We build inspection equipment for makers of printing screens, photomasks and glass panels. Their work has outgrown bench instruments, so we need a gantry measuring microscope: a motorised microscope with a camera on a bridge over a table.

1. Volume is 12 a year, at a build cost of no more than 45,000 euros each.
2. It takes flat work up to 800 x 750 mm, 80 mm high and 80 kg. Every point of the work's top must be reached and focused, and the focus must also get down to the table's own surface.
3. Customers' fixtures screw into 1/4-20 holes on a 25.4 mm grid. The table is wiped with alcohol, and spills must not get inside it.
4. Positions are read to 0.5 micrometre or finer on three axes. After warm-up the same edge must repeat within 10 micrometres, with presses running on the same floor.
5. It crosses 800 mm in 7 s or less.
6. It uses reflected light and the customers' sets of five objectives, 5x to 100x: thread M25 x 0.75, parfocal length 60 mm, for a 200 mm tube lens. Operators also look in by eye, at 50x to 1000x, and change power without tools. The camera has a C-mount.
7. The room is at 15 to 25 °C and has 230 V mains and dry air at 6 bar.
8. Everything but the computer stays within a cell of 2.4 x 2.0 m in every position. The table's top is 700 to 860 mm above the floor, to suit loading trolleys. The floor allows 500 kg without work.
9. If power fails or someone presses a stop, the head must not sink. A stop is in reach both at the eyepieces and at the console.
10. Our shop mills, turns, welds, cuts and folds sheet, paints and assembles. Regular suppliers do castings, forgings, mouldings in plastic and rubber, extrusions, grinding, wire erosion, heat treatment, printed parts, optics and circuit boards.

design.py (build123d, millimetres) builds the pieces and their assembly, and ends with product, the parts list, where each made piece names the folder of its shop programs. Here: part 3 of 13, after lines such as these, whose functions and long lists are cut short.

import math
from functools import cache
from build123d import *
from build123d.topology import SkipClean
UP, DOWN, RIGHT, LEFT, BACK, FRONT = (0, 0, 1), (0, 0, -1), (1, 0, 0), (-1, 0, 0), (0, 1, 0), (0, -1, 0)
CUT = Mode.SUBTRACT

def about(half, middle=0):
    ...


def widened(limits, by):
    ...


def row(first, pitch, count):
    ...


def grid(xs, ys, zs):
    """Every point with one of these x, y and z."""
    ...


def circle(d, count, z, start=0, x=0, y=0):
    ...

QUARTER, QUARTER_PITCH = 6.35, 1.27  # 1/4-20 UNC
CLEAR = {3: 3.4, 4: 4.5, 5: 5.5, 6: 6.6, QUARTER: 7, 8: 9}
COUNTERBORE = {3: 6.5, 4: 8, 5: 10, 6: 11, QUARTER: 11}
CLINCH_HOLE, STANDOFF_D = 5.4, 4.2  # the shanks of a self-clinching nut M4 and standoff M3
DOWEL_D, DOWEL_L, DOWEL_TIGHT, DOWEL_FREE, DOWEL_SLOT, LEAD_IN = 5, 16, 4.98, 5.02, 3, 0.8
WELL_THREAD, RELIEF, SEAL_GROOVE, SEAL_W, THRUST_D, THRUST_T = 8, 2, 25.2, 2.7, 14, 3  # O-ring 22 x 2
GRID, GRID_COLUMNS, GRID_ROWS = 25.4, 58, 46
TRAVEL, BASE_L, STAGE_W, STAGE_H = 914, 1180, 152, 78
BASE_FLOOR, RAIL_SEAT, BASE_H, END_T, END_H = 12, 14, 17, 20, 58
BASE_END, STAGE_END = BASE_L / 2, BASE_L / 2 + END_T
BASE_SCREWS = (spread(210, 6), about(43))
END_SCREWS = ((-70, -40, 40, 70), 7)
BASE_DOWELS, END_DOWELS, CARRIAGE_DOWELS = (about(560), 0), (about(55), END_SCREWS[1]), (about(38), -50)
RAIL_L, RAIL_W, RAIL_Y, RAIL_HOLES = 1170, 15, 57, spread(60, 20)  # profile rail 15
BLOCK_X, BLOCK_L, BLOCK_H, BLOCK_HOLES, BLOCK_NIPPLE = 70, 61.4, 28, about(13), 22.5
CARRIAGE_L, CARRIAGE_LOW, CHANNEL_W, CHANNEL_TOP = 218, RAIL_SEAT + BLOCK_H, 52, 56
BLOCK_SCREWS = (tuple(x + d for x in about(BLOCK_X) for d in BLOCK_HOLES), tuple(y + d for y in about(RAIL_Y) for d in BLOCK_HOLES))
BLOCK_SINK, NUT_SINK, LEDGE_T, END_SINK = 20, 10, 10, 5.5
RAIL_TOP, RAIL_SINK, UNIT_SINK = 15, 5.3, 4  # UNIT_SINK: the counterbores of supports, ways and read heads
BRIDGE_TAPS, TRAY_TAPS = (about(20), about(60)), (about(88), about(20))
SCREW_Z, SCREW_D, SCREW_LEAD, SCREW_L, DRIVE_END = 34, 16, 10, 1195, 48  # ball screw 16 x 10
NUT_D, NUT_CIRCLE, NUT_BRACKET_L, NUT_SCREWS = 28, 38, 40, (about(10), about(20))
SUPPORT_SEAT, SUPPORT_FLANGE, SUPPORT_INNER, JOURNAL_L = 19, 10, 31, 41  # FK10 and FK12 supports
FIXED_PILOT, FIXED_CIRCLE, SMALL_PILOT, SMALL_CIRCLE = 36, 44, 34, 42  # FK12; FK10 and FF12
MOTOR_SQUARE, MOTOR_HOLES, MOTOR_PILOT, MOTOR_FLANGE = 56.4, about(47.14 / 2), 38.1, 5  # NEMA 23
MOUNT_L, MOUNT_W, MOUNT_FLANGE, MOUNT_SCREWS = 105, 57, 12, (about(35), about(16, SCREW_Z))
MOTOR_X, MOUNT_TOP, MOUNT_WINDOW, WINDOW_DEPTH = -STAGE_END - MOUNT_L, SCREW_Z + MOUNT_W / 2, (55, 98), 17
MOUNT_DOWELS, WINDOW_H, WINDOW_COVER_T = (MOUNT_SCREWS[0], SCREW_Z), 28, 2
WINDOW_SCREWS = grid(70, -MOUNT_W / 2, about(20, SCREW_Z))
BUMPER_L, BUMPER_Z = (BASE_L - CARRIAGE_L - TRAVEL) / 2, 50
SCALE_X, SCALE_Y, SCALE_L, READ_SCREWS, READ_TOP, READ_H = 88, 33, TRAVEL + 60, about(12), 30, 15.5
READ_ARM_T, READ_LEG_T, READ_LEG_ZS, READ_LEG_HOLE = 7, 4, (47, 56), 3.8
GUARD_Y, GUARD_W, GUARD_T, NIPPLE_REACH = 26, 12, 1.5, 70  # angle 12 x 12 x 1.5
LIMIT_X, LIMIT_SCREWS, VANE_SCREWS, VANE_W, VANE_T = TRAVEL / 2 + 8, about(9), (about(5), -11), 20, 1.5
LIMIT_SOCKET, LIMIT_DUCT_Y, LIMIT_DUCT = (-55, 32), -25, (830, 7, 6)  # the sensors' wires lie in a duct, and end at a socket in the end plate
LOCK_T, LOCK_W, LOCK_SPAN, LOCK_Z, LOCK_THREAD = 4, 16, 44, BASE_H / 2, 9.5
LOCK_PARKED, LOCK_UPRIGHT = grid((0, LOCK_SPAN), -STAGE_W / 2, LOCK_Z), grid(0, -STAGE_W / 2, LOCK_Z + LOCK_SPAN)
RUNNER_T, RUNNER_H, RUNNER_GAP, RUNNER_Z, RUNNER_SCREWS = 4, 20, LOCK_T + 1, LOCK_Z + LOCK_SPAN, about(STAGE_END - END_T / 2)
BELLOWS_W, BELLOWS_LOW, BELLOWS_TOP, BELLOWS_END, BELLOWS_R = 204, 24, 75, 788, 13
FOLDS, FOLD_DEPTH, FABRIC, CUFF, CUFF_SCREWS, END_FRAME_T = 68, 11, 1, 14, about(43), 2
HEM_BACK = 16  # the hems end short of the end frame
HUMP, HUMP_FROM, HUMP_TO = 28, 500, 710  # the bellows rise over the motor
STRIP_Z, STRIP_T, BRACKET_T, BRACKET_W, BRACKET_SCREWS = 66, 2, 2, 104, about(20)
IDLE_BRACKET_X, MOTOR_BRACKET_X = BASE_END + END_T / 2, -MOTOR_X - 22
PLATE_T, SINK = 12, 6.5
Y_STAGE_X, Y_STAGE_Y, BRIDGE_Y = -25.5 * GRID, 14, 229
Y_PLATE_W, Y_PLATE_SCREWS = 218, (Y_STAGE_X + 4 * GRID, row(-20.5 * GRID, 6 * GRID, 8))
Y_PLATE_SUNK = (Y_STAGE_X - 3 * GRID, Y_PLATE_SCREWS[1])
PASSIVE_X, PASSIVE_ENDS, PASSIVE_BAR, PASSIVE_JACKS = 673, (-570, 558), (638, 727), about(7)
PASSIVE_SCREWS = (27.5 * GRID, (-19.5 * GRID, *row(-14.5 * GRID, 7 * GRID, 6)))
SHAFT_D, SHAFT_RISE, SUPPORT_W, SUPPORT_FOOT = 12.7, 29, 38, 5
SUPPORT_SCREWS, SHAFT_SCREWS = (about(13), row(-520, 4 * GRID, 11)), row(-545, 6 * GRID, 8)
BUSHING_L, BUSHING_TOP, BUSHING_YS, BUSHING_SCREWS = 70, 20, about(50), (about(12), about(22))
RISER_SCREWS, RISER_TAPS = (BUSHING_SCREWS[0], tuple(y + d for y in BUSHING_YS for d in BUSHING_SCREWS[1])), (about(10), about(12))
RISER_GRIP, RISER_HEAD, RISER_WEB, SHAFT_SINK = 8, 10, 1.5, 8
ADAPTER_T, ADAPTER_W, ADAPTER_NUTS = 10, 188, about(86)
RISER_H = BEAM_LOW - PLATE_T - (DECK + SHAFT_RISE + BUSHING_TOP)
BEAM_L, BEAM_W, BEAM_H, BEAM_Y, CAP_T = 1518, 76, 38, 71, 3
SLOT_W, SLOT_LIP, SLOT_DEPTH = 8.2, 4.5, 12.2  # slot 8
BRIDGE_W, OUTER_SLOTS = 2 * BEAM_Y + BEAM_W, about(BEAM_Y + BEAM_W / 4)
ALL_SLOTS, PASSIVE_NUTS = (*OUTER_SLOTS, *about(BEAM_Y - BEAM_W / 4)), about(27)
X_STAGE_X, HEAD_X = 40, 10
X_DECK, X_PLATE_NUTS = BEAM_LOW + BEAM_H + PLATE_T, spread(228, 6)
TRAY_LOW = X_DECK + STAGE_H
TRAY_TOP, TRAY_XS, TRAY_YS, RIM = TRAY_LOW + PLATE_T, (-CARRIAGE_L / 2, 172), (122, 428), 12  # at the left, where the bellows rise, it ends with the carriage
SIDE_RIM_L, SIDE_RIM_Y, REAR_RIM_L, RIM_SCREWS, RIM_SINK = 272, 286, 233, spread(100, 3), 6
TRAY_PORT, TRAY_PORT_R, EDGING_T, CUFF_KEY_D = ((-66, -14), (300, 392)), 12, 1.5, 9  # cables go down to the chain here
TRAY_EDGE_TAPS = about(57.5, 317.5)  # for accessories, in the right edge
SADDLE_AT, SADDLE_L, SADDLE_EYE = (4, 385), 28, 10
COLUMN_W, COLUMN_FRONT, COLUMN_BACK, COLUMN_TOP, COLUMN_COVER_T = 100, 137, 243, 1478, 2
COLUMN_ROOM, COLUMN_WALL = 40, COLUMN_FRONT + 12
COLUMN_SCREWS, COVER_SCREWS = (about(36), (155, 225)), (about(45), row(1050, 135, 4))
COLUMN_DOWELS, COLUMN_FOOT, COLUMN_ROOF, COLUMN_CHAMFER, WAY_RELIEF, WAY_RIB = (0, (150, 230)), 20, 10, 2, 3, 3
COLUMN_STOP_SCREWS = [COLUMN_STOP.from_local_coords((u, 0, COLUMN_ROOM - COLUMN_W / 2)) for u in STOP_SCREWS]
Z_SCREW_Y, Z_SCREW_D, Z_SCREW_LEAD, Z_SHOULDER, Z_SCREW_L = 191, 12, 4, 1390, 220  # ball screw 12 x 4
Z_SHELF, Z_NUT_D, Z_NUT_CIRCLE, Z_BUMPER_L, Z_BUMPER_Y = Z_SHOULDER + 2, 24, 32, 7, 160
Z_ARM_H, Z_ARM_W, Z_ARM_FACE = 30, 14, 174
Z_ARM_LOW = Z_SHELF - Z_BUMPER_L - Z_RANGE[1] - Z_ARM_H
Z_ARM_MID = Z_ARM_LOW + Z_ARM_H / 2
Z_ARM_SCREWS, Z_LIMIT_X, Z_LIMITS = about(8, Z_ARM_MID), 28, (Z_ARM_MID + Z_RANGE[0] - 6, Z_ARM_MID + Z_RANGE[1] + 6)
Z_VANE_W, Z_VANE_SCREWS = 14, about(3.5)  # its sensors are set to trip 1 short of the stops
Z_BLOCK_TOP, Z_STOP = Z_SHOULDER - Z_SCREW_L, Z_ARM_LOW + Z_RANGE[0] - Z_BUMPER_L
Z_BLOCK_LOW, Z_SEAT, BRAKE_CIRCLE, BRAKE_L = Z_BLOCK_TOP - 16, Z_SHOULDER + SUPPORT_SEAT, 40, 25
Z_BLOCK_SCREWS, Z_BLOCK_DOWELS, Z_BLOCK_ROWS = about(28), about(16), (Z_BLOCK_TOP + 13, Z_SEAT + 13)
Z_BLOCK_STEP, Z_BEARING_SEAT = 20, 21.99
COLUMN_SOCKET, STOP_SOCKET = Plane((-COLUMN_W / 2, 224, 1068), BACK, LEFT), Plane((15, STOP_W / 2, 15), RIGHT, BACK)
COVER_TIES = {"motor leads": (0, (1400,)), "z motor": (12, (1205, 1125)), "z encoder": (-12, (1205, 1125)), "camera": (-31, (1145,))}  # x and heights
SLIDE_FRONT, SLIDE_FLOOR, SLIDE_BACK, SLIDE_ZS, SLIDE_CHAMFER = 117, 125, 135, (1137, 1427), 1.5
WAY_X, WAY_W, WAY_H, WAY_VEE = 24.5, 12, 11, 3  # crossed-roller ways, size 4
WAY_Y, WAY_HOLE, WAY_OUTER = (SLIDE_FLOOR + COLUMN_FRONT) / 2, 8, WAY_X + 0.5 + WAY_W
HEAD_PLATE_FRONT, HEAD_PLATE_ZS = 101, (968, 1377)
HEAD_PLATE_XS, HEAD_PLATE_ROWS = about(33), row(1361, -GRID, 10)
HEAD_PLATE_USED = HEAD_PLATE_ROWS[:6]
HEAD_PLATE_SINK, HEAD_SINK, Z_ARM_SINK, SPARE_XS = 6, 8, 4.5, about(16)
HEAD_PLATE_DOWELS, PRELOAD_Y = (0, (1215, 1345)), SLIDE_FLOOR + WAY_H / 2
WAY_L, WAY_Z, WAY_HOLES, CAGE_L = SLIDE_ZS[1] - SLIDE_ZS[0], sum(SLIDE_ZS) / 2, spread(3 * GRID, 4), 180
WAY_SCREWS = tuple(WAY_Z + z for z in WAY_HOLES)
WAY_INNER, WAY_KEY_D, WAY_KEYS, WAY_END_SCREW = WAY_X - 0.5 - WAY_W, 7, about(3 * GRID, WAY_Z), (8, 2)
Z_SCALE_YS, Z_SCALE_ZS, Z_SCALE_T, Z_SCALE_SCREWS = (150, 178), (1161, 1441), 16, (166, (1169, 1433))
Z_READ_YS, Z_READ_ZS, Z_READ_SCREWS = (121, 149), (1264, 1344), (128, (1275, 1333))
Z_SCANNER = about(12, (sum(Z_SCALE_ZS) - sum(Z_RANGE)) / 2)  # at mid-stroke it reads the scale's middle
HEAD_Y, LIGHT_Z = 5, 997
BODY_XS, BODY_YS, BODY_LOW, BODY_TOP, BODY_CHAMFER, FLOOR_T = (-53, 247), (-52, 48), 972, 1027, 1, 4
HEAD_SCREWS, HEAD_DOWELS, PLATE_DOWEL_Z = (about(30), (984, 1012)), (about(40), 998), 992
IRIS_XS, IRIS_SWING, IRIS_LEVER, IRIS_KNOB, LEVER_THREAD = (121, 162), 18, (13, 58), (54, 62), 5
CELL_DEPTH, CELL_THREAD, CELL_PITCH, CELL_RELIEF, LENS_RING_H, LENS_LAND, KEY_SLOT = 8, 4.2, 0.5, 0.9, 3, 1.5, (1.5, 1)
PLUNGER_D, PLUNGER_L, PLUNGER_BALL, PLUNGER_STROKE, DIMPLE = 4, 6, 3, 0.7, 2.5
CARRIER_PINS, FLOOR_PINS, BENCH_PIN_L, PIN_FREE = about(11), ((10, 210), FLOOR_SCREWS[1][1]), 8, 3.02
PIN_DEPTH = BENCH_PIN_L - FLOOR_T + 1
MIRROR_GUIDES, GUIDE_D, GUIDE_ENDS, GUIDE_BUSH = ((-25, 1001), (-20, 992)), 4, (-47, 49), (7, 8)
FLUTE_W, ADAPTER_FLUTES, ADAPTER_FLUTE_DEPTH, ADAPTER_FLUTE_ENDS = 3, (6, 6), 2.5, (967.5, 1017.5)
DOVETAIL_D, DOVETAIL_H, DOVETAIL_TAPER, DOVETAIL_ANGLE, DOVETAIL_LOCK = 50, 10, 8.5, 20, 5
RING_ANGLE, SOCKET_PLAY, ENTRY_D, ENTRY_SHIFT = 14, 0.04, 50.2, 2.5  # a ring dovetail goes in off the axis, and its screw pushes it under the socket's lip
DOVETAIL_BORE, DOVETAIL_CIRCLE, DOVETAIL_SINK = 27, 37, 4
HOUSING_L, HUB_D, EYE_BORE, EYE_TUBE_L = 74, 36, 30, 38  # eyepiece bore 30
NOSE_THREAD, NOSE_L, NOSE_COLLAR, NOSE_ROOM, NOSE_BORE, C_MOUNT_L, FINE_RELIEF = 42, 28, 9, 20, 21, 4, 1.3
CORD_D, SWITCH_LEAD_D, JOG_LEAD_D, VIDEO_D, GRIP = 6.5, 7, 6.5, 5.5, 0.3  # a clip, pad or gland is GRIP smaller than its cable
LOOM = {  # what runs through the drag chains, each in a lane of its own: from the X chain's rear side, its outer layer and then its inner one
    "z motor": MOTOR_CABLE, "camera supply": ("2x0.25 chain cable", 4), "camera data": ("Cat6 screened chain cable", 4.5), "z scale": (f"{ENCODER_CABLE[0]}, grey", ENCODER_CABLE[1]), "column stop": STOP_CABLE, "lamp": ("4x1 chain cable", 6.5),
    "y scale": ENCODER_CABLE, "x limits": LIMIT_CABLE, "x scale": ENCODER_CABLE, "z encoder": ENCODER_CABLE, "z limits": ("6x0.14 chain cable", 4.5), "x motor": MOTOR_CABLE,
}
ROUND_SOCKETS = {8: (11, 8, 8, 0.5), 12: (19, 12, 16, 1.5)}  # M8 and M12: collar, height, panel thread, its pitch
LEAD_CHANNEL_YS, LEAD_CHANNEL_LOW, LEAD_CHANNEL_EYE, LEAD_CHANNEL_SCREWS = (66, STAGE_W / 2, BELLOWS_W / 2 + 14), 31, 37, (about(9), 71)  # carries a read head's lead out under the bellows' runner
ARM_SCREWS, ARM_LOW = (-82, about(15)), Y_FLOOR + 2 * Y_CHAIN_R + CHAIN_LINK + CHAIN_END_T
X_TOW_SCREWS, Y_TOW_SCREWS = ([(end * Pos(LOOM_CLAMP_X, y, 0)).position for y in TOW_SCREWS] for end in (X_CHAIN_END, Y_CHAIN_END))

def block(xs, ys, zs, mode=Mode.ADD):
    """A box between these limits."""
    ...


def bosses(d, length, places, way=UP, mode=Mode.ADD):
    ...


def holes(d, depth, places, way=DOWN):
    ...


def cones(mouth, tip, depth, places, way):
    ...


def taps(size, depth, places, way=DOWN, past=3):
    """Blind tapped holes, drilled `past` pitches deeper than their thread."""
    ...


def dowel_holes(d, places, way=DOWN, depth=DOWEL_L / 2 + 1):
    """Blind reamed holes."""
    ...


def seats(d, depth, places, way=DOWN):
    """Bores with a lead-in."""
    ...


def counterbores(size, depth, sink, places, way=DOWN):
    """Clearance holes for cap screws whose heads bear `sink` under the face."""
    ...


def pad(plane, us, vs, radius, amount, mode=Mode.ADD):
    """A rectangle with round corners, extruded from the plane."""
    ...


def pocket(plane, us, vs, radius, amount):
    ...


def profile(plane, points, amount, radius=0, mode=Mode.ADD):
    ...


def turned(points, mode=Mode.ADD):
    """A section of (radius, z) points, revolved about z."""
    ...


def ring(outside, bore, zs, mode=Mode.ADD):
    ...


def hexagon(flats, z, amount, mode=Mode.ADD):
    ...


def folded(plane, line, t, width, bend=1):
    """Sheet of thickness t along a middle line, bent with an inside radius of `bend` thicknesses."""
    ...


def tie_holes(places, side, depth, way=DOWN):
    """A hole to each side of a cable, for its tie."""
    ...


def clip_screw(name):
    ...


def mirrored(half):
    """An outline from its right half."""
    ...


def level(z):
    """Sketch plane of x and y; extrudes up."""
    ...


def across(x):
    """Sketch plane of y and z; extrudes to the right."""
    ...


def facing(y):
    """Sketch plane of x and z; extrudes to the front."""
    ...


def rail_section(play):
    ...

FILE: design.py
@cache
def make_guide_block():
    with BuildPart() as guide:
        block(about(19.7), about(17), (4.3, BLOCK_H))
        block(about(BLOCK_L / 2), about(16.5), (4.3, BLOCK_H - 1))  # end caps and wipers
        holes(4, 6, grid(BLOCK_L / 2, 0, BLOCK_NIPPLE), LEFT)
        holes(1.5, 8, grid(BLOCK_L / 2 - 5, 0, BLOCK_NIPPLE))
        profile(across(-31), rail_section(0.05), 62, mode=CUT)
        holes(4, 5, grid(BLOCK_HOLES, BLOCK_HOLES, BLOCK_H))
    return guide.part


@cache
def make_stage_base():
    inside, shoulder = about(RAIL_W / 2, RAIL_Y)
    with BuildPart() as base:
        profile(across(-BASE_END), mirrored([(STAGE_W / 2, 0), (STAGE_W / 2, BASE_H), (shoulder, BASE_H), (shoulder, RAIL_SEAT), (inside, RAIL_SEAT), (inside, BASE_FLOOR)]), BASE_L)
        holes(4, RAIL_SEAT, grid(RAIL_HOLES, about(RAIL_Y), RAIL_SEAT))
        counterbores(6, BASE_FLOOR, SINK, grid(*BASE_SCREWS, BASE_FLOOR))
        holes(3, BASE_FLOOR, [(x + d, -SCALE_Y, BASE_FLOOR) for x in about(LIMIT_X) for d in LIMIT_SCREWS])
        holes(DOWEL_FREE, BASE_FLOOR, grid(*BASE_DOWELS, BASE_FLOOR)[:1])
        with BuildSketch():  # the far dowel sits in a slot, which sets only the direction
            with Locations(grid(*BASE_DOWELS, 0)[1]):
                SlotCenterToCenter(DOWEL_SLOT, DOWEL_FREE)
        extrude(amount=BASE_FLOOR, mode=CUT)
        taps(6, LOCK_THREAD, LOCK_PARKED, BACK)
        for end, way in ((-BASE_END, RIGHT), (BASE_END, LEFT)):
            taps(5, 13, grid(end, *END_SCREWS), way)
            dowel_holes(DOWEL_TIGHT, grid(end, *END_DOWELS), way)
    return base.part


def end_plate(pilot, bolt_circle):
    """The face at x = 0 lies on the base's end."""
    block((0, END_T), about(STAGE_W / 2), (0, END_H))
    seats(pilot, END_T, grid(END_T, 0, SCREW_Z), LEFT)
    taps(4, 12, [(END_T, y, SCREW_Z + z) for y, z, _ in circle(bolt_circle, 4, 0, 45)], LEFT)
    counterbores(5, END_T, END_SINK, grid(END_T, *END_SCREWS), LEFT)
    holes(DOWEL_FREE, END_T, grid(0, *END_DOWELS), RIGHT)
    taps(4, 10, grid(0, about(RAIL_Y), BUMPER_Z), RIGHT)
    for side in (-1, 1):
        taps(4, 10, grid(END_T / 2, side * STAGE_W / 2, RUNNER_Z), (0, -side, 0))


@cache
def make_drive_end_plate():
    with BuildPart() as plate:
        end_plate(FIXED_PILOT, FIXED_CIRCLE)
        taps(5, 11, grid(END_T, *MOUNT_SCREWS), LEFT)
        dowel_holes(DOWEL_TIGHT, grid(END_T, *MOUNT_DOWELS), LEFT)
        holes(ROUND_SOCKETS[8][2] + 0.5, END_T, grid(END_T, -LIMIT_SOCKET[0], LIMIT_SOCKET[1]), LEFT)
    return plate.part


@cache
def make_idle_end_plate():
    with BuildPart() as plate:
        end_plate(SMALL_PILOT, SMALL_CIRCLE)
        taps(4, 8, grid(END_T / 2, BRACKET_SCREWS, END_H))
    return plate.part

@cache
def make_motor_mount():
    zs = about(MOUNT_W / 2, SCREW_Z)
    with BuildPart() as mount:
        block((0, MOUNT_L), about(MOUNT_W / 2), zs)
        block((0, MOUNT_FLANGE), about(42), zs)
        seats(MOTOR_PILOT + 0.1, MOUNT_L, grid(MOUNT_L, 0, SCREW_Z), LEFT)
        pocket(across(0), about(23), about(23, SCREW_Z), 5, SUPPORT_FLANGE + 1)
        pocket(facing(-MOUNT_W / 2), MOUNT_WINDOW, about(WINDOW_H / 2, SCREW_Z), 5, -WINDOW_DEPTH)  # window for the coupling's key
        taps(3, 9, WINDOW_SCREWS, BACK)
        holes(CLEAR[5], MOUNT_FLANGE, grid(0, *MOUNT_SCREWS), RIGHT)
        dowel_holes(DOWEL_FREE, grid(0, *MOUNT_DOWELS), RIGHT)
        taps(4, 10, [(MOUNT_L, y, SCREW_Z + z) for y in MOTOR_HOLES for z in MOTOR_HOLES], LEFT)
        taps(4, 8, grid(MOTOR_BRACKET_X - STAGE_END, BRACKET_SCREWS, MOUNT_TOP))
    return mount.part


@cache
def make_coupling_cover():
    with BuildPart() as cover:
        pad(facing(-MOUNT_W / 2), widened(MOUNT_WINDOW, 5), about(MOUNT_W / 2 - 3, SCREW_Z), 3, WINDOW_COVER_T)
        holes(CLEAR[3], WINDOW_COVER_T, WINDOW_SCREWS, FRONT)
    return cover.part


@cache
def make_carriage():
    ledge, height = BELLOWS_TOP - FABRIC, STAGE_H - CARRIAGE_LOW
    with BuildPart() as carriage:
        block(about(CARRIAGE_L / 2), about(STAGE_W / 2), (CARRIAGE_LOW, STAGE_H))
        block(about(CARRIAGE_L / 2 + CUFF - 1), about(STAGE_W / 2), (ledge - LEDGE_T, ledge))  # takes the bellows' cuffs
        block(about(CARRIAGE_L / 2), about(CHANNEL_W / 2), (CARRIAGE_LOW, CHANNEL_TOP), CUT)
        counterbores(4, height, BLOCK_SINK, grid(*BLOCK_SCREWS, STAGE_H))
        counterbores(5, height, NUT_SINK, grid(*NUT_SCREWS, STAGE_H))
        taps(6, 14, grid(*BRIDGE_TAPS, STAGE_H) + grid(*TRAY_TAPS, STAGE_H))
        dowel_holes(DOWEL_TIGHT, grid(*CARRIAGE_DOWELS, STAGE_H))
        holes(4, LEDGE_T, grid(about((CARRIAGE_L + CUFF) / 2), CUFF_SCREWS, ledge))
        taps(6, LOCK_THREAD, LOCK_UPRIGHT, BACK)
        taps(3, 10, grid(VANE_SCREWS[0], VANE_SCREWS[1] - SCALE_Y, CARRIAGE_LOW), UP)
        taps(3, 9, grid(CARRIAGE_L / 2, SCALE_Y, READ_LEG_ZS), LEFT)
        taps(3, 10, grid(*LEAD_CHANNEL_SCREWS, CARRIAGE_LOW), UP)
    return carriage.part


@cache
def make_nut_bracket():
    with BuildPart() as bracket:
        profile(across(-NUT_BRACKET_L / 2), mirrored([(18, 15), (CHANNEL_W / 2 - 0.5, 31), (CHANNEL_W / 2 - 0.5, CHANNEL_TOP)]), NUT_BRACKET_L)
        seats(NUT_D + 0.1, NUT_BRACKET_L, grid(-NUT_BRACKET_L / 2, 0, SCREW_Z), RIGHT)
        taps(5, 13, [(-NUT_BRACKET_L / 2, y, SCREW_Z + z) for y, z, _ in circle(NUT_CIRCLE, 4, 0, 45)], RIGHT)
        taps(5, 11, grid(*NUT_SCREWS, CHANNEL_TOP))
    return bracket.part


@cache
def make_shipping_lock():  # parked along the base; turned upright, it ties the carriage at mid-travel
    with BuildPart() as strap:
        with BuildSketch():
            SlotCenterToCenter(LOCK_SPAN, LOCK_W)
        extrude(amount=LOCK_T)
        holes(CLEAR[6], LOCK_T, grid(about(LOCK_SPAN / 2), 0, LOCK_T))
    return strap.part


@cache
def make_stage_scale():
    with BuildPart() as scale_strip:
        block(about(SCALE_L / 2), about(4), (0, 1.5))
    return scale_strip.part


@cache
def make_read_head():
    with BuildPart() as head:
        pad(level(0), about(18), about(6), 1, -READ_H)
        counterbores(3, READ_H, UNIT_SINK, grid(READ_SCREWS, 0, -READ_H), UP)
    return head.part


@cache
def make_read_head_bracket():  # on the carriage's end: with the bellows off, the head is set while it reads, or drawn out
    face, arm, top = CARRIAGE_L / 2, READ_TOP + READ_ARM_T, READ_LEG_ZS[1] + 4
    with BuildPart() as bracket:
        profile(facing(6), [(SCALE_X - 18, READ_TOP), (face + READ_LEG_T, READ_TOP), (face + READ_LEG_T, top), (face, top), (face, arm), (SCALE_X - 18, arm)], 12)
        fillet(bracket.edges().sort_by_distance((face, 0, arm))[0], 4.5)
        holes(3, READ_ARM_T, [(SCALE_X + x, 0, arm) for x in READ_SCREWS])
        holes(READ_LEG_HOLE, READ_LEG_T, grid(face, 0, READ_LEG_ZS), RIGHT)
    return bracket.part


@cache
def make_scale_guard():  # keeps the screw's grease off the scale
    with BuildPart() as guard:
        block(about(SCALE_L / 2), (0, GUARD_W), (0, GUARD_W))
        block(about(SCALE_L / 2), (GUARD_T, GUARD_W), (GUARD_T, GUARD_W), CUT)
    return guard.part


@cache
def make_nipple_extension():  # brings the ball nut's nipple out to the carriage's end
    with BuildPart() as extension:
        hexagon(6, 0, NIPPLE_REACH)
        bosses(4, 5, grid(0, 0, 0), DOWN)
        holes(4, 6, grid(0, 0, NIPPLE_REACH))
        holes(1.5, NIPPLE_REACH + 5, grid(0, 0, NIPPLE_REACH))
    return extension.part


def arch(inset, lift=0):
    """The bellows' outline, `inset` inside their crests, from one hem over the top to the other."""
    y, z, r = BELLOWS_W / 2 - BELLOWS_R, BELLOWS_TOP - BELLOWS_R + lift, BELLOWS_R - inset
    corner = [(y + r * math.cos(a), z + r * math.sin(a)) for a in map(math.radians, (0, 45, 90))]
    return mirrored([(y + r, BELLOWS_LOW + lift), *corner])


def bellows(carriage, hump):
    """From the carriage, whose middle lies at x = carriage, out to the end frame at +x."""
    start, end = carriage + CARRIAGE_L / 2 + 0.5, BELLOWS_END - END_FRAME_T
    first, last = start + CUFF, end - 8
    creases = [(start, 0), *[(first + k * (last - first) / (2 * FOLDS), FOLD_DEPTH * (k % 2)) for k in range(2 * FOLDS + 1)], (end, 0)]
    sections = []
    for x, inset in creases:
        lift = hump * (1 - math.cos(math.pi * min(max((x - HUMP_FROM) / (HUMP_TO - HUMP_FROM), 0), 1))) / 2
        sections.append(Wire.make_polygon([(x, y, z) for y, z in arch(inset, lift) + arch(inset + FABRIC, lift)[::-1]]))
    with BuildPart() as cover:
        add(Solid.make_loft(sections, ruled=True), clean=False)
        opening = mirrored([(BELLOWS_W / 2 - 16, BELLOWS_LOW + hump), (BELLOWS_W / 2 - 16, STRIP_Z - 8 + hump)])
        profile(across(end), arch(0, hump) + opening[::-1], END_FRAME_T)
        hem = BELLOWS_LOW + hump - 1
        profile(facing(BELLOWS_W), [(end - HEM_BACK, hem), (BELLOWS_END + 1, hem), (BELLOWS_END + 1, STRIP_Z - 9 + hump)], 2 * BELLOWS_W, mode=CUT)
        holes(CLEAR[4], FABRIC, grid(carriage + (CARRIAGE_L + CUFF) / 2, CUFF_SCREWS, BELLOWS_TOP))
        holes(CLEAR[4], END_FRAME_T, grid(end, CUFF_SCREWS, STRIP_Z + hump), RIGHT)
    return cover.part


@cache
def make_front_bellows():
    return bellows(Y_STAGE_Y - BRIDGE_Y, 0)


@cache
def make_rear_bellows():
    return bellows(BRIDGE_Y - Y_STAGE_Y, HUMP)


@cache
def make_right_bellows():
    return bellows(HEAD_X - X_STAGE_X, 0)


@cache
def make_left_bellows():
    return bellows(X_STAGE_X - HEAD_X, HUMP)


def bellows_bracket(x, seat, hump):
    end = BELLOWS_END - END_FRAME_T
    folded(facing(BRACKET_W / 2), [(x - 8, seat + BRACKET_T / 2), (end - BRACKET_T / 2, seat + BRACKET_T / 2), (end - BRACKET_T / 2, STRIP_Z + hump + 6)], BRACKET_T, BRACKET_W)
    holes(CLEAR[4], BRACKET_T, grid(x, BRACKET_SCREWS, seat), UP)
    holes(CLINCH_HOLE, BRACKET_T, grid(end, CUFF_SCREWS, STRIP_Z + hump), LEFT)


@cache
def make_idle_bellows_bracket():
    with BuildPart() as bracket:
        bellows_bracket(IDLE_BRACKET_X, END_H, 0)
    return bracket.part


@cache
def make_motor_bellows_bracket():
    with BuildPart() as bracket:
        bellows_bracket(MOTOR_BRACKET_X, MOUNT_TOP, HUMP)
    return bracket.part


@cache
def make_bellows_runner():  # the folds slide on its edge, clear of the screw and the scale
    with BuildPart() as runner:
        with BuildSketch():
            SlotOverall(2 * STAGE_END, RUNNER_H)
        extrude(amount=RUNNER_T)
        holes(CLEAR[4], RUNNER_T, grid(RUNNER_SCREWS, 0, RUNNER_T))
        holes(COUNTERBORE[6], RUNNER_T, grid(0, 0, RUNNER_T))  # the shipping lock's screw goes in here
    return runner.part


@cache
def make_bellows_strip():
    with BuildPart() as strip:
        pad(across(0), about(BRACKET_W / 2), about(7), 1.5, STRIP_T)
        holes(CLEAR[4], STRIP_T, grid(0, CUFF_SCREWS, 0), RIGHT)
    return strip.part


# ======== Y sub-plate, passive rail and bridge

@cache
def make_y_plate():
    with BuildPart() as plate:
        block(about(Y_PLATE_W / 2), about(STAGE_END), (0, PLATE_T))
        holes(6, PLATE_T, grid(*BASE_SCREWS[::-1], PLATE_T))
        holes(DOWEL_TIGHT, PLATE_T, grid(*BASE_DOWELS[::-1], PLATE_T))
        holes(CLEAR[QUARTER], PLATE_T, [(x - Y_STAGE_X, y - Y_STAGE_Y, z) for x, y, z in grid(*Y_PLATE_SCREWS, PLATE_T)])
        counterbores(QUARTER, PLATE_T, SINK, [(x - Y_STAGE_X, y - Y_STAGE_Y, z) for x, y, z in grid(*Y_PLATE_SUNK, PLATE_T)])
    return plate.part


@cache
def make_passive_bar():
    x, ys = PASSIVE_SCREWS[0] - PASSIVE_X, PASSIVE_SCREWS[1]
    with BuildPart() as bar:
        block([edge - PASSIVE_X for edge in PASSIVE_BAR], PASSIVE_ENDS, (-PLATE_T, 0))
        holes(CLEAR[QUARTER], PLATE_T, grid(x, ys, 0))
        holes(5, PLATE_T, [(x + GRID / 2, y + d, 0) for y in ys for d in PASSIVE_JACKS])
        holes(4, PLATE_T, grid(*SUPPORT_SCREWS, 0))
    return bar.part


@cache
def make_shaft_support():
    front, back = PASSIVE_ENDS
    with BuildPart() as support:
        half = [(3, 2), (3, 0), (SUPPORT_W / 2, 0), (SUPPORT_W / 2, SUPPORT_FOOT), (8, SUPPORT_FOOT), (3.2, 19), (3.2, SHAFT_RISE - 4)]
        profile(facing(back), mirrored(half), back - front)
        holes(SHAFT_D, back - front, grid(0, front, SHAFT_RISE), BACK)
        counterbores(3, SHAFT_RISE, SHAFT_SINK, grid(0, SHAFT_SCREWS, 0), UP)
        holes(CLEAR[4], SUPPORT_FOOT, grid(*SUPPORT_SCREWS, SUPPORT_FOOT))
    return support.part


@cache
def make_passive_shaft():
    front, back = PASSIVE_ENDS
    with BuildPart() as shaft:
        bosses(SHAFT_D, back - front, grid(0, front, 0), BACK)
        chamfer(shaft.edges().filter_by(GeomType.CIRCLE), 0.8)
        holes(3, 8, grid(0, SHAFT_SCREWS, -SHAFT_D / 2), UP)
    return shaft.part


@cache
def make_open_bushing():
    with BuildPart() as bushing:
        profile(facing(BUSHING_L / 2), mirrored([(14, -10), (18, -6), (18, 8), (31, 8), (31, BUSHING_TOP)]), BUSHING_L)
        holes(SHAFT_D + 0.06, BUSHING_L, grid(0, BUSHING_L / 2, 0), FRONT)
        profile(facing(BUSHING_L / 2), mirrored([(7, -10), (3.8, -4)]), BUSHING_L, mode=CUT)
        holes(4, 10, grid(*BUSHING_SCREWS, BUSHING_TOP))
    return bushing.part


@cache
def make_bushing_riser():
    ends = about(BUSHING_YS[1] + BUSHING_L / 2)
    with BuildPart() as riser:
        block(about(18), ends, (-RISER_H, 0))
        for side in (-1, 1):  # as the bridge grows, this web bends and the bushings roll a little round their shaft
            block((side * RISER_WEB / 2, side * 18), ends, (RISER_GRIP - RISER_H, -RISER_HEAD), CUT)
        counterbores(4, RISER_H, RISER_H - RISER_GRIP, grid(*RISER_SCREWS, 0))
        holes(6, RISER_HEAD, grid(*RISER_TAPS, 0))
    return riser.part


@cache
def make_passive_bridge_plate():
    with BuildPart() as plate:
        block(about(37), about(BRIDGE_W / 2), (-PLATE_T, 0))
        counterbores(6, PLATE_T, SINK, grid(PASSIVE_NUTS, OUTER_SLOTS, -PLATE_T), UP)
        with BuildSketch():  # slots let the bushings find the shaft
            with Locations(*grid(*RISER_TAPS, 0)):
                SlotCenterToCenter(3, CLEAR[6])
        extrude(amount=-PLATE_T, mode=CUT)
    return plate.part


@cache
def make_driven_bridge_plate():
    with BuildPart() as plate:
        block(about(ADAPTER_W / 2), about(BRIDGE_W / 2), (-ADAPTER_T, 0))
        holes(CLEAR[6], ADAPTER_T, grid(ADAPTER_NUTS, ALL_SLOTS, 0) + grid(*BRIDGE_TAPS[::-1], 0))
        holes(4, ADAPTER_T, grid(*ARM_SCREWS, 0))
        holes(DOWEL_FREE, ADAPTER_T, grid(*CARRIAGE_DOWELS[::-1], 0))
    return plate.part


@cache
def make_bridge_beam():
    slot = mirrored([(4.5, -SLOT_DEPTH), (10, -6), (10, -SLOT_LIP), (SLOT_W / 2, -SLOT_LIP), (SLOT_W / 2, 0)])
    cells = about(BEAM_W / 4)
    mouths = [Location((y, side * BEAM_H / 2), 90 - side * 90) for y in cells for side in (1, -1)] + [Location((side * BEAM_W / 2, 0), -side * 90) for side in (1, -1)]
    with BuildPart() as beam:
        with BuildSketch(Plane.YZ):
            RectangleRounded(BEAM_W, BEAM_H, 3)
            with Locations(*mouths):
                Polygon(*slot, align=None, mode=CUT)
            with Locations(*[(y, 0) for y in cells]):
                Circle(3.3, mode=CUT)
            Polygon(*mirrored([(5, -15), (5, -11), (11, -4), (11, 4), (5, 11), (5, 15)]), align=None, mode=CUT)
        extrude(amount=BEAM_L / 2, both=True)
    return beam.part


@cache
def make_beam_cap():
    with BuildPart() as cap:
        pad(across(0), about(BEAM_W / 2), about(BEAM_H / 2), 3, CAP_T)
        bosses(6.68, 10, grid(0, about(BEAM_W / 4), 0), LEFT)
        holes(9, 0.8, grid(CAP_T, about(BEAM_W / 4), 0), LEFT)
    return cap.part


@cache
def make_x_plate():
    with BuildPart() as plate:
        block(about(STAGE_END), about(BRIDGE_W / 2), (-PLATE_T, 0))
        holes(6, PLATE_T, grid(*BASE_SCREWS, 0))
        holes(DOWEL_TIGHT, PLATE_T, grid(*BASE_DOWELS, 0))
        counterbores(6, PLATE_T, SINK, grid(X_PLATE_NUTS, OUTER_SLOTS, 0))
    return plate.part


# ======== Tray and Z axis

SIDE_RIMS = [Pos(x, SIDE_RIM_Y, TRAY_TOP) * Rot(0, 0, 90) for x in (TRAY_XS[0] + RIM / 2, TRAY_XS[1] - RIM / 2)]
REAR_RIM = Pos(sum(TRAY_XS) / 2, TRAY_YS[1] - RIM / 2, TRAY_TOP)
RIM_HOLES = [(rim * Pos(x, 0, -PLATE_T)).position for rim in (*SIDE_RIMS, REAR_RIM) for x in RIM_SCREWS]


@cache
def make_tray():
    with BuildPart() as tray:
        block(TRAY_XS, TRAY_YS, (TRAY_LOW, TRAY_TOP))
        counterbores(6, PLATE_T, SINK, [(x, BRIDGE_Y + y, z) for x, y, z in grid(*TRAY_TAPS, TRAY_TOP)])
        counterbores(6, PLATE_T, SINK, grid(*COLUMN_SCREWS, TRAY_LOW), UP)
        counterbores(4, PLATE_T, RIM_SINK, RIM_HOLES, UP)
        holes(DOWEL_FREE, PLATE_T, grid(*COLUMN_DOWELS, TRAY_TOP) + grid(CARRIAGE_DOWELS[0], BRIDGE_Y + CARRIAGE_DOWELS[1], TRAY_TOP))
        counterbores(4, PLATE_T, RIM_SINK, [p + (0, 0, PLATE_T) for p in X_TOW_SCREWS])  # for the chain's moving end
        pocket(level(TRAY_LOW), *TRAY_PORT, TRAY_PORT_R, PLATE_T)
        holes(3, PLATE_T, [clip_screw("tray")])
        taps(5, 10, grid(TRAY_XS[1], TRAY_EDGE_TAPS, TRAY_LOW + PLATE_T / 2), LEFT)
        holes(CUFF_KEY_D, PLATE_T, [((CARRIAGE_L + CUFF) / 2, BRIDGE_Y + y, TRAY_TOP) for y in CUFF_SCREWS])  # the cuff's screws come out here
    return tray.part


@cache
def make_cable_saddle():
    with BuildPart() as saddle:
        pad(level(0), about(SADDLE_L / 2), about(12), 2, 2)
        pad(across(-SADDLE_L / 2), about(8), (1, 17), 4, SADDLE_L)
        holes(LOOM["z scale"][1] - GRIP, SADDLE_L, grid(SADDLE_L / 2, 0, SADDLE_EYE), LEFT)
        block(about(SADDLE_L / 2), about(1.5), (SADDLE_EYE, 17), CUT)  # the lead snaps in from above
    return saddle.part


def tray_rim(length, height):
    block(about(length / 2), about(RIM / 2), (0, height))
    taps(4, 7.5, grid(RIM_SCREWS, 0, 0), UP)


@cache
def make_side_rim():
    with BuildPart() as rim:
        tray_rim(SIDE_RIM_L, RIM)
    return rim.part


@cache
def make_rear_rim():
    with BuildPart() as rim:
        tray_rim(REAR_RIM_L, 16)
    return rim.part


@cache
def make_column():
    wall = COLUMN_WALL - COLUMN_FRONT
    with BuildPart() as column:
        block(about(COLUMN_W / 2), (COLUMN_FRONT, COLUMN_BACK), (TRAY_TOP, COLUMN_TOP))
        chamfer(column.edges().filter_by(Axis.Z).group_by(Axis.Y)[0], COLUMN_CHAMFER)
        block(about(WAY_INNER), (COLUMN_FRONT - WAY_RIB, COLUMN_FRONT), (TRAY_TOP, COLUMN_TOP))  # the fixed ways bear on this rib
        for x in about(WAY_X + 0.5 + WAY_W / 2):  # relief under the moving ways
            block(about(WAY_W / 2 + 0.5, x), (COLUMN_FRONT, COLUMN_FRONT + WAY_RELIEF), (TRAY_TOP, COLUMN_TOP), CUT)
        pocket(facing(COLUMN_BACK), about(COLUMN_ROOM), (TRAY_TOP + COLUMN_FOOT, COLUMN_TOP - COLUMN_ROOF), 12, COLUMN_BACK - COLUMN_WALL)  # room for the drive
        pocket(facing(COLUMN_WALL), about(Z_ARM_W / 2 + 1.5), (Z_STOP - 6, Z_SHELF), 6, wall + WAY_RIB)
        holes(WAY_KEY_D, wall, grid(-WAY_X - WAY_HOLE, COLUMN_WALL, WAY_KEYS), FRONT)  # with the slide 38 up or down, a key reaches the preloaded way's screws
        holes(CLEAR[4], COLUMN_W / 2 - COLUMN_ROOM, COLUMN_STOP_SCREWS, LEFT)
        holes(ROUND_SOCKETS[12][2] + 0.5, COLUMN_W / 2 - COLUMN_ROOM, [COLUMN_SOCKET.origin], RIGHT)
        holes(3, COLUMN_W / 2 - COLUMN_ROOM, [clip_screw("column")], RIGHT)
        seats(MOTOR_PILOT + 0.1, COLUMN_ROOF, grid(0, Z_SCREW_Y, COLUMN_TOP))
        holes(4, COLUMN_ROOF, [(x, Z_SCREW_Y + y, COLUMN_TOP) for x in MOTOR_HOLES for y in MOTOR_HOLES])
        taps(6, 13, grid(*COLUMN_SCREWS, TRAY_TOP), UP)
        dowel_holes(DOWEL_TIGHT, grid(*COLUMN_DOWELS, TRAY_TOP), UP)
        taps(3, 7, grid(about(WAY_X - WAY_HOLE), COLUMN_FRONT, WAY_SCREWS), BACK)
        taps(3, 8, grid(COVER_SCREWS[0], COLUMN_BACK, COVER_SCREWS[1]), FRONT)
        holes(5, wall, grid(Z_BLOCK_SCREWS, COLUMN_WALL, Z_BLOCK_ROWS), FRONT)
        holes(DOWEL_TIGHT, wall, grid(Z_BLOCK_DOWELS, COLUMN_WALL, Z_BLOCK_ROWS), FRONT)
        holes(3, wall, [(Z_LIMIT_X, COLUMN_WALL, z + d) for z in Z_LIMITS for d in LIMIT_SCREWS], FRONT)
        holes(4, COLUMN_W / 2 - COLUMN_ROOM, grid(COLUMN_W / 2, *Z_SCALE_SCREWS), LEFT)
    return column.part


@cache
def make_column_cover():
    with BuildPart() as cover:
        block(about(COLUMN_W / 2), (COLUMN_BACK, COLUMN_BACK + COLUMN_COVER_T), (TRAY_TOP + 1, COLUMN_TOP))
        holes(CLEAR[3], COLUMN_COVER_T, grid(COVER_SCREWS[0], COLUMN_BACK, COVER_SCREWS[1]), BACK)
        tie_holes([p for x, zs in COVER_TIES.values() for p in grid(x, COLUMN_BACK, zs)], RIGHT, COLUMN_COVER_T, BACK)
    return cover.part


@cache
def make_z_slide():
    floor, cheek = SLIDE_FLOOR - SLIDE_FRONT, COLUMN_W / 2 - WAY_OUTER
    with BuildPart() as slide:
        block(about(COLUMN_W / 2), (SLIDE_FRONT, SLIDE_BACK), SLIDE_ZS)
        chamfer(slide.edges().filter_by(Axis.Z).group_by(Axis.Y)[-1].sort_by(Axis.X)[0], SLIDE_CHAMFER)  # it passes the column's stop station
        block(about(WAY_OUTER), (SLIDE_FLOOR, SLIDE_BACK), SLIDE_ZS, CUT)
        spare = row(HEAD_PLATE_ROWS[0] + GRID, GRID, 2)
        holes(5, floor, grid(HEAD_PLATE_XS, SLIDE_FRONT, HEAD_PLATE_USED) + grid((*HEAD_PLATE_XS, 0), SLIDE_FRONT, spare) + grid(SPARE_XS, SLIDE_FRONT, sum(spare) / 2), BACK)
        taps(3, 5.8, grid(about(WAY_X + WAY_HOLE), SLIDE_FLOOR, WAY_SCREWS), FRONT, past=1.6)
        holes(DOWEL_TIGHT, floor, grid(HEAD_PLATE_DOWELS[0], SLIDE_FRONT, HEAD_PLATE_DOWELS[1]), BACK)
        counterbores(4, floor, Z_ARM_SINK, grid(0, SLIDE_FRONT, Z_ARM_SCREWS), BACK)
        holes(4, cheek, grid(COLUMN_W / 2, *Z_READ_SCREWS), LEFT)
        holes(4, cheek, grid(-COLUMN_W / 2, PRELOAD_Y, WAY_SCREWS), RIGHT)  # set screws, locked with compound, preload the rollers
    return slide.part


def roller_way(side):
    """One rail of a pair, on that side of the rollers' line; the fixed one (-1) seats at +y."""
    seat = -side * (COLUMN_FRONT - WAY_Y)
    face = seat + side * WAY_H
    block((side * 0.5, side * (0.5 + WAY_W)), (seat, face), about(WAY_L / 2))
    holes(CLEAR[3], WAY_H, grid(side * WAY_HOLE, face, WAY_HOLES), (0, -side, 0))
    holes(6, UNIT_SINK, grid(side * WAY_HOLE, face, WAY_HOLES), (0, -side, 0))
    vee = WAY_VEE + 0.05
    profile(level(-WAY_L / 2), [(vee, 0), (0, vee), (-vee, 0), (0, -vee)], WAY_L, mode=CUT)
    for end in (-1, 1):  # end screws keep the cage in
        bosses(*WAY_END_SCREW, grid(side * WAY_HOLE, 0, end * WAY_L / 2), (0, 0, end))


@cache
def make_fixed_way():
    with BuildPart() as way:
        roller_way(-1)
        profile(level(-CAGE_L / 2), [(WAY_VEE, 0), (0, WAY_VEE), (-WAY_VEE - 1, WAY_VEE), (-WAY_VEE - 1, -WAY_VEE), (0, -WAY_VEE)], CAGE_L)  # the caged rollers, which run half the slide's stroke
    return way.part


@cache
def make_moving_way():
    with BuildPart() as way:
        roller_way(1)
    return way.part


@cache
def make_z_nut_arm():
    with BuildPart() as arm:
        block(about(Z_ARM_W / 2), (SLIDE_FLOOR, Z_ARM_FACE), (Z_ARM_LOW, Z_ARM_LOW + Z_ARM_H))
        block((-22, 34), (Z_ARM_FACE, 2 * Z_SCREW_Y - Z_ARM_FACE), (Z_ARM_LOW, Z_ARM_LOW + Z_ARM_H))
        fillet(arm.edges().filter_by(Axis.Z).sort_by_distance((0, Z_ARM_FACE, Z_ARM_MID))[:2], 4.5)
        seats(Z_NUT_D + 0.1, Z_ARM_H, grid(0, Z_SCREW_Y, Z_ARM_LOW), UP)
        taps(4, 8, circle(Z_NUT_CIRCLE, 4, Z_ARM_LOW, 45, y=Z_SCREW_Y), UP)
        taps(4, 11, grid(0, SLIDE_FLOOR, Z_ARM_SCREWS), BACK)
        taps(3, 6, [(Z_LIMIT_X + VANE_SCREWS[1], Z_ARM_FACE, Z_ARM_MID + z) for z in Z_VANE_SCREWS], BACK)
    return arm.part

def z_angle(low, top, row_z):
    """An angle that is screwed and dowelled to the column's front wall."""
    step, back, crest = COLUMN_WALL + Z_BLOCK_STEP, Z_SCREW_Y + 26, top + Z_STOP - Z_BLOCK_TOP
    profile(across(-35), [(COLUMN_WALL, low), (back, low), (back, top), (step, top), (step, crest), (COLUMN_WALL, crest)], 70)
    holes(CLEAR[5], Z_BLOCK_STEP, grid(Z_BLOCK_SCREWS, COLUMN_WALL, row_z), BACK)
    holes(DOWEL_FREE, Z_BLOCK_STEP, grid(Z_BLOCK_DOWELS, COLUMN_WALL, row_z), BACK)


@cache
def make_z_support_block():  # carries the fixed bearing, and with it the head's weight
    with BuildPart() as housing:
        z_angle(Z_SHELF, Z_SEAT, Z_BLOCK_ROWS[1])
        seats(SMALL_PILOT, Z_SEAT - Z_SHELF, grid(0, Z_SCREW_Y, Z_SEAT))
        holes(4, Z_SEAT - Z_SHELF, circle(SMALL_CIRCLE, 4, Z_SEAT, 45, y=Z_SCREW_Y))
        taps(4, 10, grid(0, Z_BUMPER_Y, Z_SHELF), UP)
    return housing.part


@cache
def make_z_bearing_block():  # carries the lower bearing, the brake and the stop screw
    with BuildPart() as housing:
        z_angle(Z_BLOCK_LOW, Z_BLOCK_TOP, Z_BLOCK_ROWS[0])
        seats(Z_BEARING_SEAT, 9, grid(0, Z_SCREW_Y, Z_BLOCK_TOP))
        holes(18, Z_BLOCK_TOP - Z_BLOCK_LOW, grid(0, Z_SCREW_Y, Z_BLOCK_TOP))
        taps(3, 8, circle(BRAKE_CIRCLE, 3, Z_BLOCK_LOW, 90, y=Z_SCREW_Y), UP)
        taps(4, 15, grid(0, Z_BUMPER_Y, Z_STOP))
    return housing.part


@cache
def make_brake_body():
    with BuildPart() as body:
        turned([(6, 0), (23, 0), (23, -BRAKE_L), (6, -BRAKE_L), (6, -11.05), (16.05, -11.05), (16.05, -2.95), (6, -2.95)])
        holes(3.2, BRAKE_L, circle(BRAKE_CIRCLE, 3, 0, 90))
    return body.part


@cache
def make_z_scale():
    with BuildPart() as housing:
        block((0, Z_SCALE_T), Z_SCALE_YS, Z_SCALE_ZS)
        chamfer(housing.edges().filter_by(Axis.Z).group_by(Axis.X)[-1], 1.5)
        block(about(1.5, Z_SCALE_T / 2), about(7, Z_SCALE_YS[0]), (Z_SCALE_ZS[0] + 16, Z_SCALE_ZS[1] - 16), CUT)  # between the sealing lips
        counterbores(4, Z_SCALE_T, UNIT_SINK, grid(Z_SCALE_T, *Z_SCALE_SCREWS), LEFT)
    return housing.part


@cache
def make_z_read_head():
    with BuildPart() as head:
        pad(across(0), Z_READ_YS, Z_READ_ZS, 3, Z_SCALE_T)
        block((0, 1), (SLIDE_BACK, Z_READ_YS[1]), Z_READ_ZS, CUT)
        block(about(1.2, Z_SCALE_T / 2), about(5, Z_READ_YS[1]), Z_SCANNER)
        pocket(across(Z_SCALE_T), (Z_READ_YS[0] + 4, Z_READ_YS[1] - 4), about(20, sum(Z_READ_ZS) / 2), 2, -0.8)
        counterbores(4, Z_SCALE_T, UNIT_SINK, grid(Z_SCALE_T, *Z_READ_SCREWS), LEFT)
    return head.part


@cache
def make_head_plate():
    thickness = SLIDE_FRONT - HEAD_PLATE_FRONT
    with BuildPart() as plate:
        block(about(COLUMN_W / 2), (HEAD_PLATE_FRONT, SLIDE_FRONT), HEAD_PLATE_ZS)
        counterbores(5, thickness, HEAD_PLATE_SINK, grid(HEAD_PLATE_XS, HEAD_PLATE_FRONT, HEAD_PLATE_ROWS), BACK)
        counterbores(6, thickness, HEAD_SINK, grid(HEAD_SCREWS[0], SLIDE_FRONT, HEAD_SCREWS[1]), FRONT)
        dowel_holes(DOWEL_FREE, grid(HEAD_PLATE_DOWELS[0], SLIDE_FRONT, HEAD_PLATE_DOWELS[1]), FRONT)
        dowel_holes(DOWEL_FREE, grid(HEAD_DOWELS[0], HEAD_PLATE_FRONT, PLATE_DOWEL_Z), BACK)
        taps(3, 8, [clip_screw("head")], RIGHT)
    return plate.part


@cache
def make_head_bracket():
    front = HEAD_Y + BODY_YS[1]
    with BuildPart() as bracket:
        block(about(COLUMN_W / 2), (front, HEAD_PLATE_FRONT), (BODY_LOW, BODY_TOP - 2))
        pocket(facing(HEAD_PLATE_FRONT), about(20), about(16, LIGHT_Z + 1), 8, HEAD_PLATE_FRONT - front)
        holes(CLEAR[6], HEAD_PLATE_FRONT - front, grid(HEAD_SCREWS[0], front, HEAD_SCREWS[1]), BACK)
        for y, z, way in ((front, HEAD_DOWELS[1], BACK), (HEAD_PLATE_FRONT, PLATE_DOWEL_Z, FRONT)):
            dowel_holes(DOWEL_TIGHT, grid(HEAD_DOWELS[0], y, z), way)
    return bracket.part


# ======== Illuminator

def iris_frame(x):
    """z along the light toward the lamp; x along the lever, which stands at the top of its slot."""
    a = math.radians(IRIS_SWING / 2)
    return Plane((x, 0, LIGHT_Z), (0, -math.cos(a), math.sin(a)), RIGHT).location


def mirror_guides(y):
    return [(x, y, z) for x, z in MIRROR_GUIDES]


def pin_holes(places, way):
    """For the pins that stand in the illuminator's floor."""
    dowel_holes(PIN_FREE, places, way, PIN_DEPTH)


def lens_cell(d, mouth, way):
    """A seat for a lens, threaded for its retaining ring."""
    holes(d + 0.1, CELL_DEPTH, [mouth], way)
    holes(d + 1, CELL_THREAD, [mouth], way)
    holes(d + 1.2, CELL_RELIEF, [Vector(mouth) + Vector(way) * CELL_THREAD], way)


def dovetail_radius(d, z):
    return d / 2 - 0.02 - (DOVETAIL_TAPER - z) * math.tan(math.radians(RING_ANGLE if d == DOVETAIL_D else DOVETAIL_ANGLE))


def dovetail_socket(mouth, depth, way, screw_side):
    """An undercut cone for a ring dovetail, opened on the side of its screw."""
    cones(*[2 * dovetail_radius(DOVETAIL_D, z) + SOCKET_PLAY for z in (0, depth)], depth, [mouth], way)
    holes(ENTRY_D, depth, [Vector(mouth) + Vector(screw_side) * ENTRY_SHIFT], way)


def dovetail(d, shoulder):
    """Section of a ring dovetail for a bore of d, from its tip up to its shoulder."""
    r, tip = dovetail_radius(d, DOVETAIL_TAPER), shoulder - DOVETAIL_H
    return [(r - 0.5, tip), (r, tip + 0.5), (r, shoulder - DOVETAIL_TAPER), (dovetail_radius(d, 0), shoulder)]


def screwed_end(d, pitch, tip, shoulder):
    """Section of a male thread, from its chamfered tip to the relief at its shoulder."""
    way, r, neck = math.copysign(1, shoulder - tip), d / 2, round(d / 2 - 0.8 * pitch, 1)
    end = shoulder - way * (RELIEF if pitch >= 1 else FINE_RELIEF)
    return [(r - 0.5, tip), (r, tip + way * 0.5), (r, end), (neck, end), (neck, shoulder)]


def key_slot(top, way=-1):
    block(about(KEY_SLOT[0] / 2), about(HUB_D), (top, top + way * KEY_SLOT[1]), CUT)


def flutes(plane, us, ends, depth):
    """Upright grooves with round ends."""
    with BuildSketch(plane) as grooves:
        with Locations(*[(u, sum(ends) / 2) for u in us]):
            SlotCenterToCenter(abs(ends[1] - ends[0]), FLUTE_W, rotation=90)
    extrude(grooves.sketch, -depth, dir=plane.z_dir, mode=CUT)


@cache
def make_lens_ring(d):
    with BuildPart() as retainer:
        ring(d + 1, d - 2 * LENS_LAND, (0, LENS_RING_H))
        key_slot(LENS_RING_H)
    return retainer.part


@cache
def make_ring_dovetail():  # a set screw on its taper draws it home
    with BuildPart() as spigot:
        turned([(DOVETAIL_BORE / 2, -DOVETAIL_H), *dovetail(DOVETAIL_D, 0), (DOVETAIL_BORE / 2, 0)])
        counterbores(3, DOVETAIL_H, DOVETAIL_SINK, circle(DOVETAIL_CIRCLE, 3, -DOVETAIL_H), UP)
    return spigot.part


@cache
def make_plunger_body():
    r, bore = PLUNGER_D / 2, PLUNGER_BALL / 2 + 0.02
    with BuildPart() as body:
        turned([(0, -PLUNGER_L), (r - 0.3, -PLUNGER_L), (r, 0.3 - PLUNGER_L), (r, 0), (bore - 0.2, 0), (bore, -0.3), (bore, 0.5 - PLUNGER_L), (0, 0.5 - PLUNGER_L)])
    return body.part


@cache
def make_rod(d, ends):
    with BuildPart() as rod:
        bosses(d, ends[1] - ends[0], grid(0, 0, ends[0]))
        chamfer(rod.edges().filter_by(GeomType.CIRCLE), d / 10)
    return rod.part
